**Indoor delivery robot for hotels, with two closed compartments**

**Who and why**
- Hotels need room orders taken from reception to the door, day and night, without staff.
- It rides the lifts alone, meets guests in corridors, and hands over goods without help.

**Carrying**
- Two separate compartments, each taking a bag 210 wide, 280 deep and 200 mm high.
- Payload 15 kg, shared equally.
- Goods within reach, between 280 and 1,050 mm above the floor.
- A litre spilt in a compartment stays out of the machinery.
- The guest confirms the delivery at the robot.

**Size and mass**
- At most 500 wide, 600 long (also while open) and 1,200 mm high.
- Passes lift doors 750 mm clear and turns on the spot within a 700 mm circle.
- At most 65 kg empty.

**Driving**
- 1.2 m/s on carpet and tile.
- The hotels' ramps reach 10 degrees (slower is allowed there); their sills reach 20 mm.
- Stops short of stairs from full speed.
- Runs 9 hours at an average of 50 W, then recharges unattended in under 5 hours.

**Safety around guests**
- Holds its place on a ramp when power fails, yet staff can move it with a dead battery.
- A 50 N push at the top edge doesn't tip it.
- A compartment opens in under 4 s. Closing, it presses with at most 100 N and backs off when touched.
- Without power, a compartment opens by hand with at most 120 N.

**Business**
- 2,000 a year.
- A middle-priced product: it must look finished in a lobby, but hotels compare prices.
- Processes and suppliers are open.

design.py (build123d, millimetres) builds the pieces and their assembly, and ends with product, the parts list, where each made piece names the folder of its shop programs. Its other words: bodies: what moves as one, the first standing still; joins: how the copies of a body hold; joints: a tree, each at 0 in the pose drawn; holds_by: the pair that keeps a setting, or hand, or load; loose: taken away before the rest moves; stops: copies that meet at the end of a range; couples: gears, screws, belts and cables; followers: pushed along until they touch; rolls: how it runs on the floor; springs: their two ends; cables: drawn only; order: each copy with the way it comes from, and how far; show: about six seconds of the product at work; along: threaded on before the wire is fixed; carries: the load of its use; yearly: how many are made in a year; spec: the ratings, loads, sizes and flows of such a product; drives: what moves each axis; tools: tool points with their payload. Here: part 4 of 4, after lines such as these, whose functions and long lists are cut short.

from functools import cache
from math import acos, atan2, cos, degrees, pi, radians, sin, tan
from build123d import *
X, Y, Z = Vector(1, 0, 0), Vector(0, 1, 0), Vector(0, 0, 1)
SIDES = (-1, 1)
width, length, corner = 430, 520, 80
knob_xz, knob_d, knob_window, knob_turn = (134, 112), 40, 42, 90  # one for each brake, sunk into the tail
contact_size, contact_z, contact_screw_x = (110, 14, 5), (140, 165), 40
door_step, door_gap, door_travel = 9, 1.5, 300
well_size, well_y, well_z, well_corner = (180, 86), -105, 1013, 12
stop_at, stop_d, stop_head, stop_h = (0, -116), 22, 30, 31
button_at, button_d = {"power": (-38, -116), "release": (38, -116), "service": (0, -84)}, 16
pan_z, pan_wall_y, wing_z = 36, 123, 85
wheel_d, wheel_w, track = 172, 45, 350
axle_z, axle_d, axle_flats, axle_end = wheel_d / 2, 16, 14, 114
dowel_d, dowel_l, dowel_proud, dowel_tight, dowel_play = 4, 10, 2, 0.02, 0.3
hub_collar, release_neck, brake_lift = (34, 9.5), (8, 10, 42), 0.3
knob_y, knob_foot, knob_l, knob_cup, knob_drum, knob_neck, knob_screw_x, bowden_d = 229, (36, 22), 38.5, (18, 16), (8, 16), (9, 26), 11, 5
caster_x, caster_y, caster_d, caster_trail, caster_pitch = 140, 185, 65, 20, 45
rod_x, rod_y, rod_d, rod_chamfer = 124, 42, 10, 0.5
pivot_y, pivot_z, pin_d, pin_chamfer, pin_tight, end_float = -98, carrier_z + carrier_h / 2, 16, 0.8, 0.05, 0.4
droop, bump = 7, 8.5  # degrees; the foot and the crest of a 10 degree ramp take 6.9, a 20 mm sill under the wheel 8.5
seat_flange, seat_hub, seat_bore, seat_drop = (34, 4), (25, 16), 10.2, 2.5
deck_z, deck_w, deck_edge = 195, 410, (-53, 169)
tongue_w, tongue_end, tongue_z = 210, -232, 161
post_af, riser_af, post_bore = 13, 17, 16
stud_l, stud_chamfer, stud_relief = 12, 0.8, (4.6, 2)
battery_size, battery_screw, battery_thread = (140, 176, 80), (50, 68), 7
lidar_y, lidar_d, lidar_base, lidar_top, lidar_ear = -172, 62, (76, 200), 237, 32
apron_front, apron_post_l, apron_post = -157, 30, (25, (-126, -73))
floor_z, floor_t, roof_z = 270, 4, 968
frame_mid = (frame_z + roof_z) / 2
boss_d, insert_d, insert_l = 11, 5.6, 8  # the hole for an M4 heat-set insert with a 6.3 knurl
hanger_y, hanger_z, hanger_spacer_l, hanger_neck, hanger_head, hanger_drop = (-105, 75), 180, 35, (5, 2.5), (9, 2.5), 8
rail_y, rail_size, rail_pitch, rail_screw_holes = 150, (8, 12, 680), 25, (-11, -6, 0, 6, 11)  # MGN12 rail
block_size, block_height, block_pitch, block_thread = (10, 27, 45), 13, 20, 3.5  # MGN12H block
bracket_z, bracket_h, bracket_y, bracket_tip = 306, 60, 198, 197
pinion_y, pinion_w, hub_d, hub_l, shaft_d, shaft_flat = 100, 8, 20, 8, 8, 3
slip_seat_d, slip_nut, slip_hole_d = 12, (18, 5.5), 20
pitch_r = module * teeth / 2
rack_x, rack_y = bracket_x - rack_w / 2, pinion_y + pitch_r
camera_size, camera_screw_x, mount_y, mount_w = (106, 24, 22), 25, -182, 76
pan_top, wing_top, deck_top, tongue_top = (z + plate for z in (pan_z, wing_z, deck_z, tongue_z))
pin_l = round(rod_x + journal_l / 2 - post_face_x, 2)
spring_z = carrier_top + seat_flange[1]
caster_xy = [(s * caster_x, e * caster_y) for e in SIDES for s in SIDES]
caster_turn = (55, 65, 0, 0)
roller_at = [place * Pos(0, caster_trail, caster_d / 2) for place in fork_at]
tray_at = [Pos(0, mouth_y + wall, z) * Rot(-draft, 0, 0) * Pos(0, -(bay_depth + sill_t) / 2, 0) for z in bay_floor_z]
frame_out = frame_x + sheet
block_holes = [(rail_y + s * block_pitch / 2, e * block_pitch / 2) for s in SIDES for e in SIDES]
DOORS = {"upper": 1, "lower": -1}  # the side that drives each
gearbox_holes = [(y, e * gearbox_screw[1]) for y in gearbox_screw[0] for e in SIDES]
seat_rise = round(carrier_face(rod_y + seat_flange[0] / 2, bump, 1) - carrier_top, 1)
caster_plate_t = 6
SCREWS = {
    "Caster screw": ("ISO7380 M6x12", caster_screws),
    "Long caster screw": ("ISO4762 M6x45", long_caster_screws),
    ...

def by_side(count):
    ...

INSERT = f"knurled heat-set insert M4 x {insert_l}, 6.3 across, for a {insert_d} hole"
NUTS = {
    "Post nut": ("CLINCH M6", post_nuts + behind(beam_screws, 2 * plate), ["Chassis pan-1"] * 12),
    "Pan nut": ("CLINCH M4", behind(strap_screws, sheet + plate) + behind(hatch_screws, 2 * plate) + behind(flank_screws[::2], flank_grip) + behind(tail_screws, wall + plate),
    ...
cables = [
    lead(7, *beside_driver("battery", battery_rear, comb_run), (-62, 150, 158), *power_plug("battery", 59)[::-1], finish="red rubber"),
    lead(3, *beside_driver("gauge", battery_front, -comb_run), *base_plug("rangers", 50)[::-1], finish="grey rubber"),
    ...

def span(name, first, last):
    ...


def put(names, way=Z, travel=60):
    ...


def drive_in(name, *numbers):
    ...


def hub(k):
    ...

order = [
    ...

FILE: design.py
    put("@Rear cover", Y, 250), *drive_in("Rear cover screw"),
]


# ---- The product
def made(name, material, finish, **more):
    return {name: {"folder": name.lower().replace(" ", "_"), "material": material, "finish": finish, **more}}


def bought(name, what, material, finish, grams, **more):
    return {name: {"bought": what, "material": material, "finish": finish, "grams": grams, **more}}


def thread(d, start, way, depth, male=False, pitch=None):
    return {"male": male, "d": d, "pitch": pitch or {3: 0.5, 4: 0.7, 6: 1}[d], "from": list(start), "to": list(Vector(*start) + way * depth)}


def post_threads(height):
    return [thread(6, (0, 0, -stud_relief[1]), -Z, stud_l - stud_relief[1], male=True), thread(6, (0, 0, height), -Z, post_bore)]


WHITE, BLACK, ZINC = "#f1eee9 plastic", "black plastic", "zinc steel"
STEEL, ALUMINIUM = "mild steel S235", "aluminium 5052-H32"
HUB = "servo hub motor 24 V 200 W, 172 mm tyre, 4096-count encoder, 9 N m spring-applied brake with cable release, IP65"
KNOB = "quarter-turn cable lock with detents, sunk 8 mm triangle for a socket key, for a 5 mm Bowden cable"
CASTER = "twin-wheel plate caster 65 mm, 60 kg"
LIDAR = "2D lidar with brushless scan motor, 12 V 3 W, 25 m"
GUIDE = "linear guide MGN12H, 680 mm rail with two blocks"
GEARMOTOR = "DC motor with worm gearbox 4058, 24 V 18 W, 80 rpm, 1 N m, with Hall encoder"
CASTERS = ("front left", "front right", "rear left", "rear right")
payload_kg, top_speed = 15, 1200
door_torque, mesh_efficiency = 850, 0.9  # N mm at the bridges' current limit
door_force, door_speed = round(door_torque * mesh_efficiency / pitch_r), round(80 / 60 * 2 * pi * pitch_r)

pieces = {}
for entry in (
    *[made(name, "ABS", WHITE) for name in ("Front cover", "Rear cover", "Sensor band", "Front shell", "Side shell", "Top", "Button lid", "Upper door", "Lower door")],
    *[made(name, "ABS", "light grey plastic") for name in ("Bay liner", "Bay sill")], made("Spill tray", "PP", "grey plastic"), made("Lamp lens", "acrylic", "#c4c2c6 plastic"), made("Camera window", "acrylic", BLACK),
    *[made(name, STEEL, "black paint") for name in ("Chassis pan", "Chassis beam", "Battery hatch", "Deck")], made("Cabinet floor", STEEL, "dark grey paint"),
    *[made(name, STEEL, ZINC) for name in ("Battery strap", "Caster foot", "Drive bracket", "Guide bracket", "Upper door bow", "Lower door bow")],
    *[made(name, ALUMINIUM, "aluminium") for name in ("Left frame side", "Right frame side", "Bulkhead", "Shelf", "Roof", "Camera bracket")],
    *[made(name, ALUMINIUM, "dark grey paint") for name in ("Door frame", "Door header")], made("Door jamb", "aluminium 6063-T6", "aluminium"),
    made("Lidar apron", ALUMINIUM, "#f1eee9 paint"), *[made(name, "rubber EPDM", "black rubber") for name in ("Cable comb", "Front comb", "Rear comb")],
    made("Short post", "free-cutting steel 11SMnPb30", ZINC, threads=post_threads(tongue_z - wing_top)), made("Long post", "free-cutting steel 11SMnPb30", ZINC, threads=post_threads(deck_z - wing_top)),
    made("Riser", "free-cutting steel 11SMnPb30", ZINC, threads=post_threads(floor_z - deck_top)),
    made("Guide rod", "free-cutting steel 11SMnPb30", ZINC, threads=[thread(6, (0, 0, 0), Z, post_bore), thread(6, (0, 0, deck_z - pan_top), -Z, post_bore)]),
    made("Spring seat", "acetal (POM)", "white plastic"), made("Seat stop", "stainless steel 304", "steel"),
    made("Pivot pin", "steel C45", "steel", threads=[thread(6, (0, 0, pin_l), -Z, post_bore)]),
    *[made(name, "aluminium 6061-T6", "aluminium") for name in ("Wheel carrier", "Clamp cap", "Pivot post")],
    made("Droop sleeve", "rubber NR", "black rubber"), made("Bump sleeve", "rubber NR", "black rubber"), made("Suspension spring", "spring steel", "blackened steel"),
    made("Battery pad", "foam", "black foam"), made("Charging contact", "brass C260", "nickel"),
    made("Door rack", "steel C45", "blackened steel"), made("Door pinion", "steel C45", "blackened steel"), made("Rack guide", "acetal (POM)", "white plastic"),
    made("Power board", "FR4", "green plastic"), made("Control board", "FR4", "green plastic"),
    bought("Hub stator", HUB, "steel", "steel", 1400), bought("Hub rotor", HUB, "aluminium", "black paint", 1150), bought("Tyre", HUB, "rubber", "black rubber", 380),
    bought("Hub brake", HUB, "steel", "steel", 180), bought("Hub armature", HUB, "steel", "steel", 180), bought("Hub brake disc", HUB, "steel", "steel", 60),
    bought("Hub inner ring", HUB, "steel", "steel", 16), bought("Hub outer ring", HUB, "steel", "steel", 24),
    bought("Knob housing", KNOB, "plastic", BLACK, 45, threads=[thread(4, (s * knob_screw_x, 0, 0), Z, 7) for s in SIDES]), bought("Brake knob", KNOB, "plastic", "grey plastic", 8),
    bought("Caster plate", CASTER, "steel", ZINC, 150, threads=[thread(6, (s * caster_pitch / 2, e * caster_pitch / 2, wing_z), -Z, caster_plate_t) for s in SIDES for e in SIDES]),
    bought("Caster fork", CASTER, "steel", "dark grey paint", 130), bought("Caster wheel", CASTER, "polyurethane", "grey plastic", 120),
    bought("Bush", "flanged plain bush 16 x 18 x 17, bronze-backed, PTFE-lined", "bronze", "bronze", 9),
    bought("Pivot washer", "large washer 6.4 x 25 x 1.5", "steel", ZINC, 5),
    bought("Battery", "lithium-ion battery 7S5P 25.2 V 25 Ah with protection board, fuse, thermistor and RS485 gauge", "plastic", "blue plastic", 3800,
           threads=[thread(4, (s * battery_screw[0], e * battery_screw[1], 0), Z, battery_thread) for s in SIDES for e in SIDES]),
    bought("Battery socket", "floating blind-mate battery connector, 2 poles 40 A and 4 signal poles", "plastic", BLACK, 25),
    bought("Pin block", "spring-pin connector, 4 poles 6 A", "plastic", BLACK, 12), bought("Pad block", "contact pad connector, 4 poles 6 A, self-adhesive", "plastic", BLACK, 5),
    bought("Cable clamp", "cushioned stand-off cable clamp for 6 mm, M4", "plastic", BLACK, 2), bought("Cable clip", "cable clip for 3 mm, self-adhesive", "plastic", BLACK, 0.5),
    bought("Wheel driver", "two-channel hub servo driver 24 V, 15 A a channel, 30 A peak, CAN, with torque-off input, brake outputs and release input", "aluminium", "black paint", 420),
    bought("Computer", "fanless computer 12 V 15 W with Wi-Fi, 4G and CAN", "aluminium", "dark grey paint", 750),
    bought("Lidar base", LIDAR, "aluminium", "#39445e paint", 170), bought("Lidar head", LIDAR, "plastic", "#27437a plastic", 70),
    bought("Ranger", "ultrasonic ranger 5 V 0.1 W, two heads, RS485", "plastic", "#55524f plastic", 14),
    bought("Cliff sensor", "infrared time-of-flight sensor 5 V 0.3 W, 8 x 8 zones in a 45 degree field, 2 m, RS485 and switch output", "plastic", BLACK, 6),
    bought("Dock receiver", "infrared dock receiver 5 V 0.1 W, RS485", "plastic", BLACK, 8),
    bought("Safety edge", "pressure-sensitive safety edge 5 V 0.01 W, normally open with 8.2 k end resistor, self-adhesive", "rubber", "#f1eee9 rubber", 45),
    bought("Light curtain", "infrared light curtain 5 V 0.5 W, 640 long, beams 20 apart, test input, output high while clear, self-adhesive", "aluminium", "black paint", 85),
    bought("Cabinet socket", "feed-through connector row, 10 keyed plugs", "plastic", BLACK, 60), bought("Top socket", "feed-through connector row, 7 keyed plugs", "plastic", BLACK, 35),
    bought("Shell stud", "shoulder screw M4 x 6, shoulder 5 x 2.5", "steel", ZINC, 2, threads=[thread(4, (0, 0, 0), -Z, 6, True)]),
    bought("Lamp strip", "LED strip 24 V 1.5 W, self-adhesive", "silicone", "white plastic", 4),
    bought("Depth camera", "depth camera 5 V 2.5 W, USB", "aluminium", "black paint", 90, threads=[thread(3, (s * camera_screw_x, 0, camera_size[2]), -Z, 6) for s in SIDES]),
    bought("Touch screen", "touch screen 10.1 inch 12 V 6 W with amplifier and bonding tape", "glass", BLACK, 560),
    bought("Speaker", "waterproof boxed speaker 4 ohm 3 W", "plastic", BLACK, 35), bought("Antenna", "self-adhesive antenna, Wi-Fi and 4G", "plastic", BLACK, 2),
    bought("Stop button", "emergency stop switch 22 mm, latching, two positive-break contacts, 30 V 3 A, sealed", "plastic", "red plastic", 35, threads=[thread(stop_d, (0, 0, 0), -Z, 12, True, 1)]),
    *[bought(name, f"{what} 16 mm, {action}, 36 V 5 A, sealed", "stainless steel", "steel", grams, threads=[thread(button_d, (0, 0, 0), -Z, 12, True, 1)])
      for name, what, action, grams in (("Power button", "push button switch", "latching", 14), ("Release button", "key switch", "spring return", 25))],
    *[bought(name, f"hexagon spacer M{d} x {height}, male and female", "steel", ZINC, grams, threads=[thread(d, (0, 0, 0), -Z, 6, True), thread(d, (0, 0, height), -Z, 8)])
      for name, d, height, grams in (("Apron post", 3, apron_post_l, 5), ("Shell spacer", 4, hanger_spacer_l, 11))],
    bought("Contact spacer", "spacer 4.2 x 6 x 3", "brass", "nickel", 0.4), bought("Ring terminal", "crimp ring terminal M4, 1.5 mm2", "copper", "tin", 0.8),
    bought("Service port", "waterproof USB-C panel socket 16 mm", "plastic", BLACK, 8, threads=[thread(button_d, (0, 0, 0), -Z, 12, True, 1)]),
    bought("Stop button nut", "panel nut M22 x 1", "brass", "nickel", 5, threads=[thread(stop_d, (0, 0, 0), Z, 3, pitch=1)]),
    bought("Panel nut", "panel nut M16 x 1", "brass", "nickel", 4, threads=[thread(button_d, (0, 0, 0), Z, 3, pitch=1)]),
    bought("Well plug", "silicone hole plug 14 mm", "silicone", "white rubber", 1),
    bought("Deck grommet", "oblong cable grommet 120 x 30, for 3 mm", "rubber", "black rubber", 9), bought("Frame grommet", "oblong cable grommet 120 x 30, for 2 mm", "rubber", "black rubber", 8),
    bought("Floor grommet", "oblong cable grommet 120 x 30, for 4 mm", "rubber", "black rubber", 10),
    bought("Lead grommet", "oblong cable grommet 20 x 12, for 3 mm", "rubber", "black rubber", 1), bought("Guard grommet", "oblong cable grommet 20 x 12, for 2 mm", "rubber", "black rubber", 1),
    bought("Rail", GUIDE, "steel", "steel", 440), bought("Rail block", GUIDE, "steel", "steel", 54, threads=[thread(3, (block_height, y - rail_y, z), -X, block_thread) for y, z in block_holes]),
    bought("Gearmotor", GEARMOTOR, "steel", ZINC, 360, threads=[thread(4, (0, y, z), -X, 8) for y, z in gearbox_holes]), bought("Gearmotor shaft", GEARMOTOR, "steel", "steel", 18),
    bought("Slip hub", "friction torque limiter hub, 8 mm bore, 12 mm seat, 0.5 to 2 N m", "steel", "blackened steel", 22,
           threads=[thread(slip_seat_d, (0, 0, -slip_nut[1]), Z, slip_nut[1] - 1, True, 0.75), thread(4, (-hub_d / 2, 0, pinion_w + hub_l / 2), X, (hub_d - shaft_d) / 2)]),
    bought("Slip nut", "torque limiter nut M12 x 0.75 with disc spring and lined plate", "steel", "blackened steel", 5, threads=[thread(slip_seat_d, (0, 0, -slip_nut[1]), Z, slip_nut[1], pitch=0.75)]),
    bought("End switch", "inductive proximity sensor 5 V, 4 mm", "plastic", "orange plastic", 8),
    {"Buffer": {"bought": "FOOT 10x3"}, "Axle dowel": {"bought": f"ISO2338 {dowel_d}x{dowel_l}"}, "Set screw": {"bought": "ISO4026 M4x5"}, "Contact washer": {"bought": "ISO7089 M4"}},
    {name: {"bought": size, **({"finish": "blackened steel"} if "cover" in name else {})} for name, (size, _) in SCREWS.items()},
    *[bought(name, size, "brass", "brass", 1, threads=[thread(4, (0, 0, 0), -Z, insert_l)]) if size == INSERT else {name: {"bought": size}} for name, (size, _, _) in NUTS.items()],
):
    pieces.update(entry)

WHEELS = list(zip((1, 2), SIDES, ("left", "right")))
DOOR_DRIVES = [(k, door, s) for k, (door, s) in enumerate(DOORS.items(), 1)]
shut_to_open = {"upper": -door_travel, "lower": door_travel}

product = {
    "name": "Hotel delivery robot",
    "yearly": 2000,
    "pieces": pieces,
    "bodies": {
        "frame": [],
        **{f"{side} carrier": [f"Wheel carrier-{k}", f"Clamp cap-{k}", *span("Clamp screw", 4 * k - 3, 4 * k), *hub(k)["carrier"], f"Caster foot-{k}", f"Caster plate-{k}",
                               f"Axle dowel-{k}", f"Cable clamp-{k}", f"Cable screw-{k}",
                               *span("Caster screw", 2 * k + 7, 2 * k + 8), *[copy for name in ("Bush", "Long caster screw", "Caster foot screw") for copy in span(name, 2 * k - 1, 2 * k)]]
           for k, _, side in WHEELS},
        **{f"{side} {part}": hub(k)[part] for k, _, side in WHEELS for part in ("wheel", "armature")},
        **{f"{side} seat": [f"Spring seat-{k}", f"Suspension spring-{k}"] for k, _, side in WHEELS},
        **{f"{side} knob": [f"Brake knob-{k}"] for k, _, side in WHEELS},
        **{f"{where} {body}": [f"Caster {part}-{k}"] for k, where in enumerate(CASTERS, 1) for body, part in (("fork", "fork"), ("caster", "wheel"))},
        **{f"{door} door": [f"{door.title()} door-1", f"{door.title()} door bow-1", f"Drive bracket-{k}", f"Guide bracket-{k}", f"Door rack-{k}", *span("Rail block", 2 * k - 1, 2 * k), *span("Block screw", 8 * k - 7, 8 * k),
                            *span("Rack screw", 2 * k - 1, 2 * k), *span("Door screw", 4 * k - 3, 4 * k), *span("Door insert", 4 * k - 3, 4 * k)] for k, door, _ in DOOR_DRIVES},
        **{f"{door} pinion": [f"{name}-{k}" for name in ("Door pinion", "Slip hub", "Slip nut", "Gearmotor shaft", "Set screw")] for k, door, _ in DOOR_DRIVES},
        "lidar head": ["Lidar head-1"],
        "button lid": ["Button lid-1"],
    },

    "joins": [
        # Clinch nuts and standoffs swage into their holes, and the knurled inserts are melted in
        *[[f"{name}-{k}", holder, "press"] for name, (_, _, holders) in NUTS.items() for k, holder in enumerate(holders, 1)],
        *[[f"Bush-{k}", f"Wheel carrier-{(k + 1) // 2}", "press"] for k in range(1, 5)],
        *[[f"Pivot pin-{k}", f"Pivot post-{k}", "press"] for k in (1, 2)],
        *[join for k in (1, 2) for join in ([f"Axle dowel-{k}", f"Wheel carrier-{k}", "press"], [f"Seat stop-{k}", f"Guide rod-{2 * k}", "glue"],
                                            [f"Droop sleeve-{k}", f"Seat stop-{k}", "press"], [f"Bump sleeve-{k}", f"Guide rod-{2 * k}", "press"],
                                            [f"Guard grommet-{k}", "Door frame-1", "snap"])],
        *[[grommet_copy, holder, "snap"] for grommet_copy, holder in (("Deck grommet-1", "Deck-1"), ("Deck grommet-2", "Deck-1"), ("Floor grommet-1", "Cabinet floor-1"),
                                                                   ("Frame grommet-1", "Roof-1"), ("Frame grommet-2", "Bulkhead-1"), ("Lead grommet-1", "Chassis pan-1"))],
        *[[f"Lamp lens-{k}", "Front cover-1", "glue"] for k in (1, 2)],
        *[[f"Cable comb-{k}", "Bulkhead-1", "glue"] for k in (1, 2)], *[[f"{end} comb-1", "Battery strap-1", "glue"] for end in ("Front", "Rear")],
        *[[copy, "Sensor band-1", "glue"] for copy in (*span("Ranger", 1, 5), "Dock receiver-1")],
        *[[f"Bay sill-{k}", f"Bay liner-{k}", "glue"] for k in (1, 2)],
        *[[f"{door.title()} door bow-1", f"{door.title()} door-1", "glue"] for door in DOORS],
        *[[f"Well plug-{k}", "Top-1", "press"] for k in range(1, 5)],
        *[[f"Spill tray-{k}", f"Bay liner-{k}", "rests"] for k in (1, 2)],
        ["Camera window-1", "Front shell-1", "glue"],
        # These stick by adhesive tape
        *[[copy, "Top-1", "glue"] for copy in ("Touch screen-1", "Speaker-1", "Antenna-1", "Antenna-2")],
        ["Safety edge-1", "Cabinet floor-1", "glue"], ["Safety edge-2", "Door header-1", "glue"], *[[f"Light curtain-{k}", "Door frame-1", "glue"] for k in (1, 2)],
        *[[f"Buffer-{k}", holder, "glue"] for k, holder in enumerate(by_side(2)[::-1], 1)],
        *[[f"Lamp strip-{k}", f"Lamp lens-{k}", "glue"] for k in (1, 2)], ["Battery pad-1", "Battery strap-1", "glue"],
        *[[copy, "Front cover-1", "glue"] for copy in ("Pad block-1", "Cable clip-1", "Cable clip-2")], *[[copy, "Rear cover-1", "glue"] for copy in ("Pad block-2", "Cable clip-3")],
    ],
    "joints": [
        *[{"name": f"{side} suspension", "type": "hinge", "on": "frame", "moves": f"{side} carrier", "at": [s * rod_x, pivot_y, pivot_z], "axis": [1, 0, 0], "range": [-droop, bump]} for _, s, side in WHEELS],
        *[{"name": f"{side} wheel", "type": "hinge", "on": f"{side} carrier", "moves": f"{side} wheel", "at": [s * track / 2, 0, axle_z], "axis": [1, 0, 0]} for _, s, side in WHEELS],
        *[{"name": f"{side} seat", "type": "slide", "on": "frame", "moves": f"{side} seat", "at": [s * rod_x, rod_y, spring_z], "axis": [0, 0, 1], "range": [-seat_drop, seat_rise]} for _, s, side in WHEELS],
        *[{"name": f"{side} brake knob", "type": "hinge", "on": "frame", "moves": f"{side} knob", "at": [s * knob_xz[0], knob_y, knob_xz[1]], "axis": [0, 1, 0], "range": [0, knob_turn],
           "holds_by": [f"Knob housing-{k}", f"Brake knob-{k}"]} for k, s, side in WHEELS],
        *[{"name": f"{side} brake", "type": "slide", "on": f"{side} carrier", "moves": f"{side} armature", "at": [s * (track / 2 - 14), 0, axle_z], "axis": [s, 0, 0], "range": [0, brake_lift]}
          for _, s, side in WHEELS],
        *[{"name": f"{where} swivel", "type": "hinge", "on": body, "moves": f"{where} fork", "at": [x, y, wing_z - 8], "axis": [0, 0, 1]}
          for where, (x, y), body in zip(CASTERS, caster_xy, ("left carrier", "right carrier", "frame", "frame"))],
        *[{"name": f"{where} caster", "type": "hinge", "on": f"{where} fork", "moves": f"{where} caster", "at": list(place.position), "axis": list(Plane(place).x_dir)} for where, place in zip(CASTERS, roller_at)],
        # Each door has its whole range while the other is shut: they share the rails, and the controller opens one at a time
        *[{"name": f"{door} door", "type": "slide", "on": "frame", "moves": f"{door} door", "at": [s * (frame_out + 6), rail_y, frame_mid + s * bracket_z], "axis": [0, 0, 1],
           "range": sorted([0, shut_to_open[door]])} for _, door, s in DOOR_DRIVES],
        *[{"name": f"{door} pinion", "type": "hinge", "on": "frame", "moves": f"{door} pinion", "at": [s * rack_x, pinion_y, frame_mid], "axis": [1, 0, 0]} for _, door, s in DOOR_DRIVES],
        {"name": "lidar scan", "type": "hinge", "on": "frame", "moves": "lidar head", "at": [0, lidar_y, lidar_base[1]], "axis": [0, 0, 1]},
        {"name": "button lid", "type": "slide", "on": "frame", "moves": "button lid", "at": [0, well_y, well_z], "axis": [0, 0, 1], "range": [0, 40], "loose": True},
    ],
    "stops": [
        *[{"joint": f"{side} {joint}", "at": at, "between": [f"{name}-{k}" for name in pair]} for k, _, side in WHEELS for joint, at, pair in (
            ("suspension", -droop, ("Wheel carrier", "Droop sleeve")), ("suspension", bump, ("Wheel carrier", "Spring seat")),
            ("seat", -seat_drop, ("Spring seat", "Seat stop")), ("seat", seat_rise, ("Spring seat", "Bump sleeve")))],
        *[{"joint": f"{door} door", "at": at, "between": [f"Door rack-{k}", f"Buffer-{2 * k - n}"]} for k, door, _ in DOOR_DRIVES for at, n in ((0, 0), (shut_to_open[door], 1))],
    ],
    "couples": [
        *[{"follows": f"{door} pinion", "drive": f"{door} door", "ratio": degrees(1 / pitch_r), "between": [f"Door pinion-{k}", f"Door rack-{k}"]} for k, door, _ in DOOR_DRIVES],
        *[{"follows": f"{side} brake", "drive": f"{side} brake knob", "ratio": brake_lift / knob_turn, "cable": True} for _, _, side in WHEELS],
    ],
    "followers": [{"joint": f"{side} seat", "between": [f"Spring seat-{k}", f"Wheel carrier-{k}"], "toward": -1} for k, _, side in WHEELS],
    "springs": [{"copy": f"Suspension spring-{k}", "from": [f"{side} seat", [s * rod_x, rod_y, spring_z]], "to": ["frame", [s * rod_x, rod_y, deck_z]]} for k, s, side in WHEELS],
    "drives": [
        *[{"joint": f"{side} wheel", "by": [f"Hub stator-{k}", f"Hub rotor-{k}"], "rated": 7, "peak": 18, "speed": round(degrees(top_speed / axle_z)), "brake": True} for k, _, side in WHEELS],
        *[{"joint": f"{door} door", "by": [f"Gearmotor-{k}", f"Gearmotor shaft-{k}"], "rated": door_force, "peak": door_force, "speed": door_speed, "brake": True}
          for k, door, _ in DOOR_DRIVES],  # there is no brake: the worm locks itself
        {"joint": "lidar scan", "by": ["Lidar base-1", "Lidar head-1"], "rated": 0.005, "peak": 0.015, "speed": 3600},
    ],
    "rolls": {"along": [0, -1, 0], "wheels": [[f"{side} wheel", f"Tyre-{k}"] for k, _, side in WHEELS] + [[f"{where} caster", f"Caster wheel-{k}"] for k, where in enumerate(CASTERS, 1)]},
    "tools": [{"on": f"Spill tray-{k}", "at": list(place.position + Z * 60), "payload_kg": payload_kg / 2} for k, place in enumerate(tray_at, 1)],
    "carries": [{"on": [f"Spill tray-{k}"], "newtons": round(9.81 * payload_kg / 2)} for k in (1, 2)],
    "cables": cables,
    "order": order,
    "show": [
        {"move": {**{f"{where} swivel": -turn for where, turn in zip(CASTERS, caster_turn)}, "roll": 60, "lidar scan": 360}, "seconds": 0.6},
        {"move": {"roll": 700, "lidar scan": 1440}, "light": True, "seconds": 1.6},
        {"move": {"upper door": shut_to_open["upper"], "lidar scan": 2160}, "seconds": 1.2},
        {"move": {"upper door": 0, "lidar scan": 2880}, "seconds": 1},
        {"move": {"lower door": shut_to_open["lower"], "lidar scan": 3600}, "seconds": 1.2},
        {"move": {"lower door": 0, "lidar scan": 4320}, "seconds": 1},
    ],
    "spec": {
        "size": [length + contact_size[2], 442, well_z + stop_h],
        "grams": 50000,
        "volts": 25.2, "watts": 50, "run_hours": 9,
    },
}
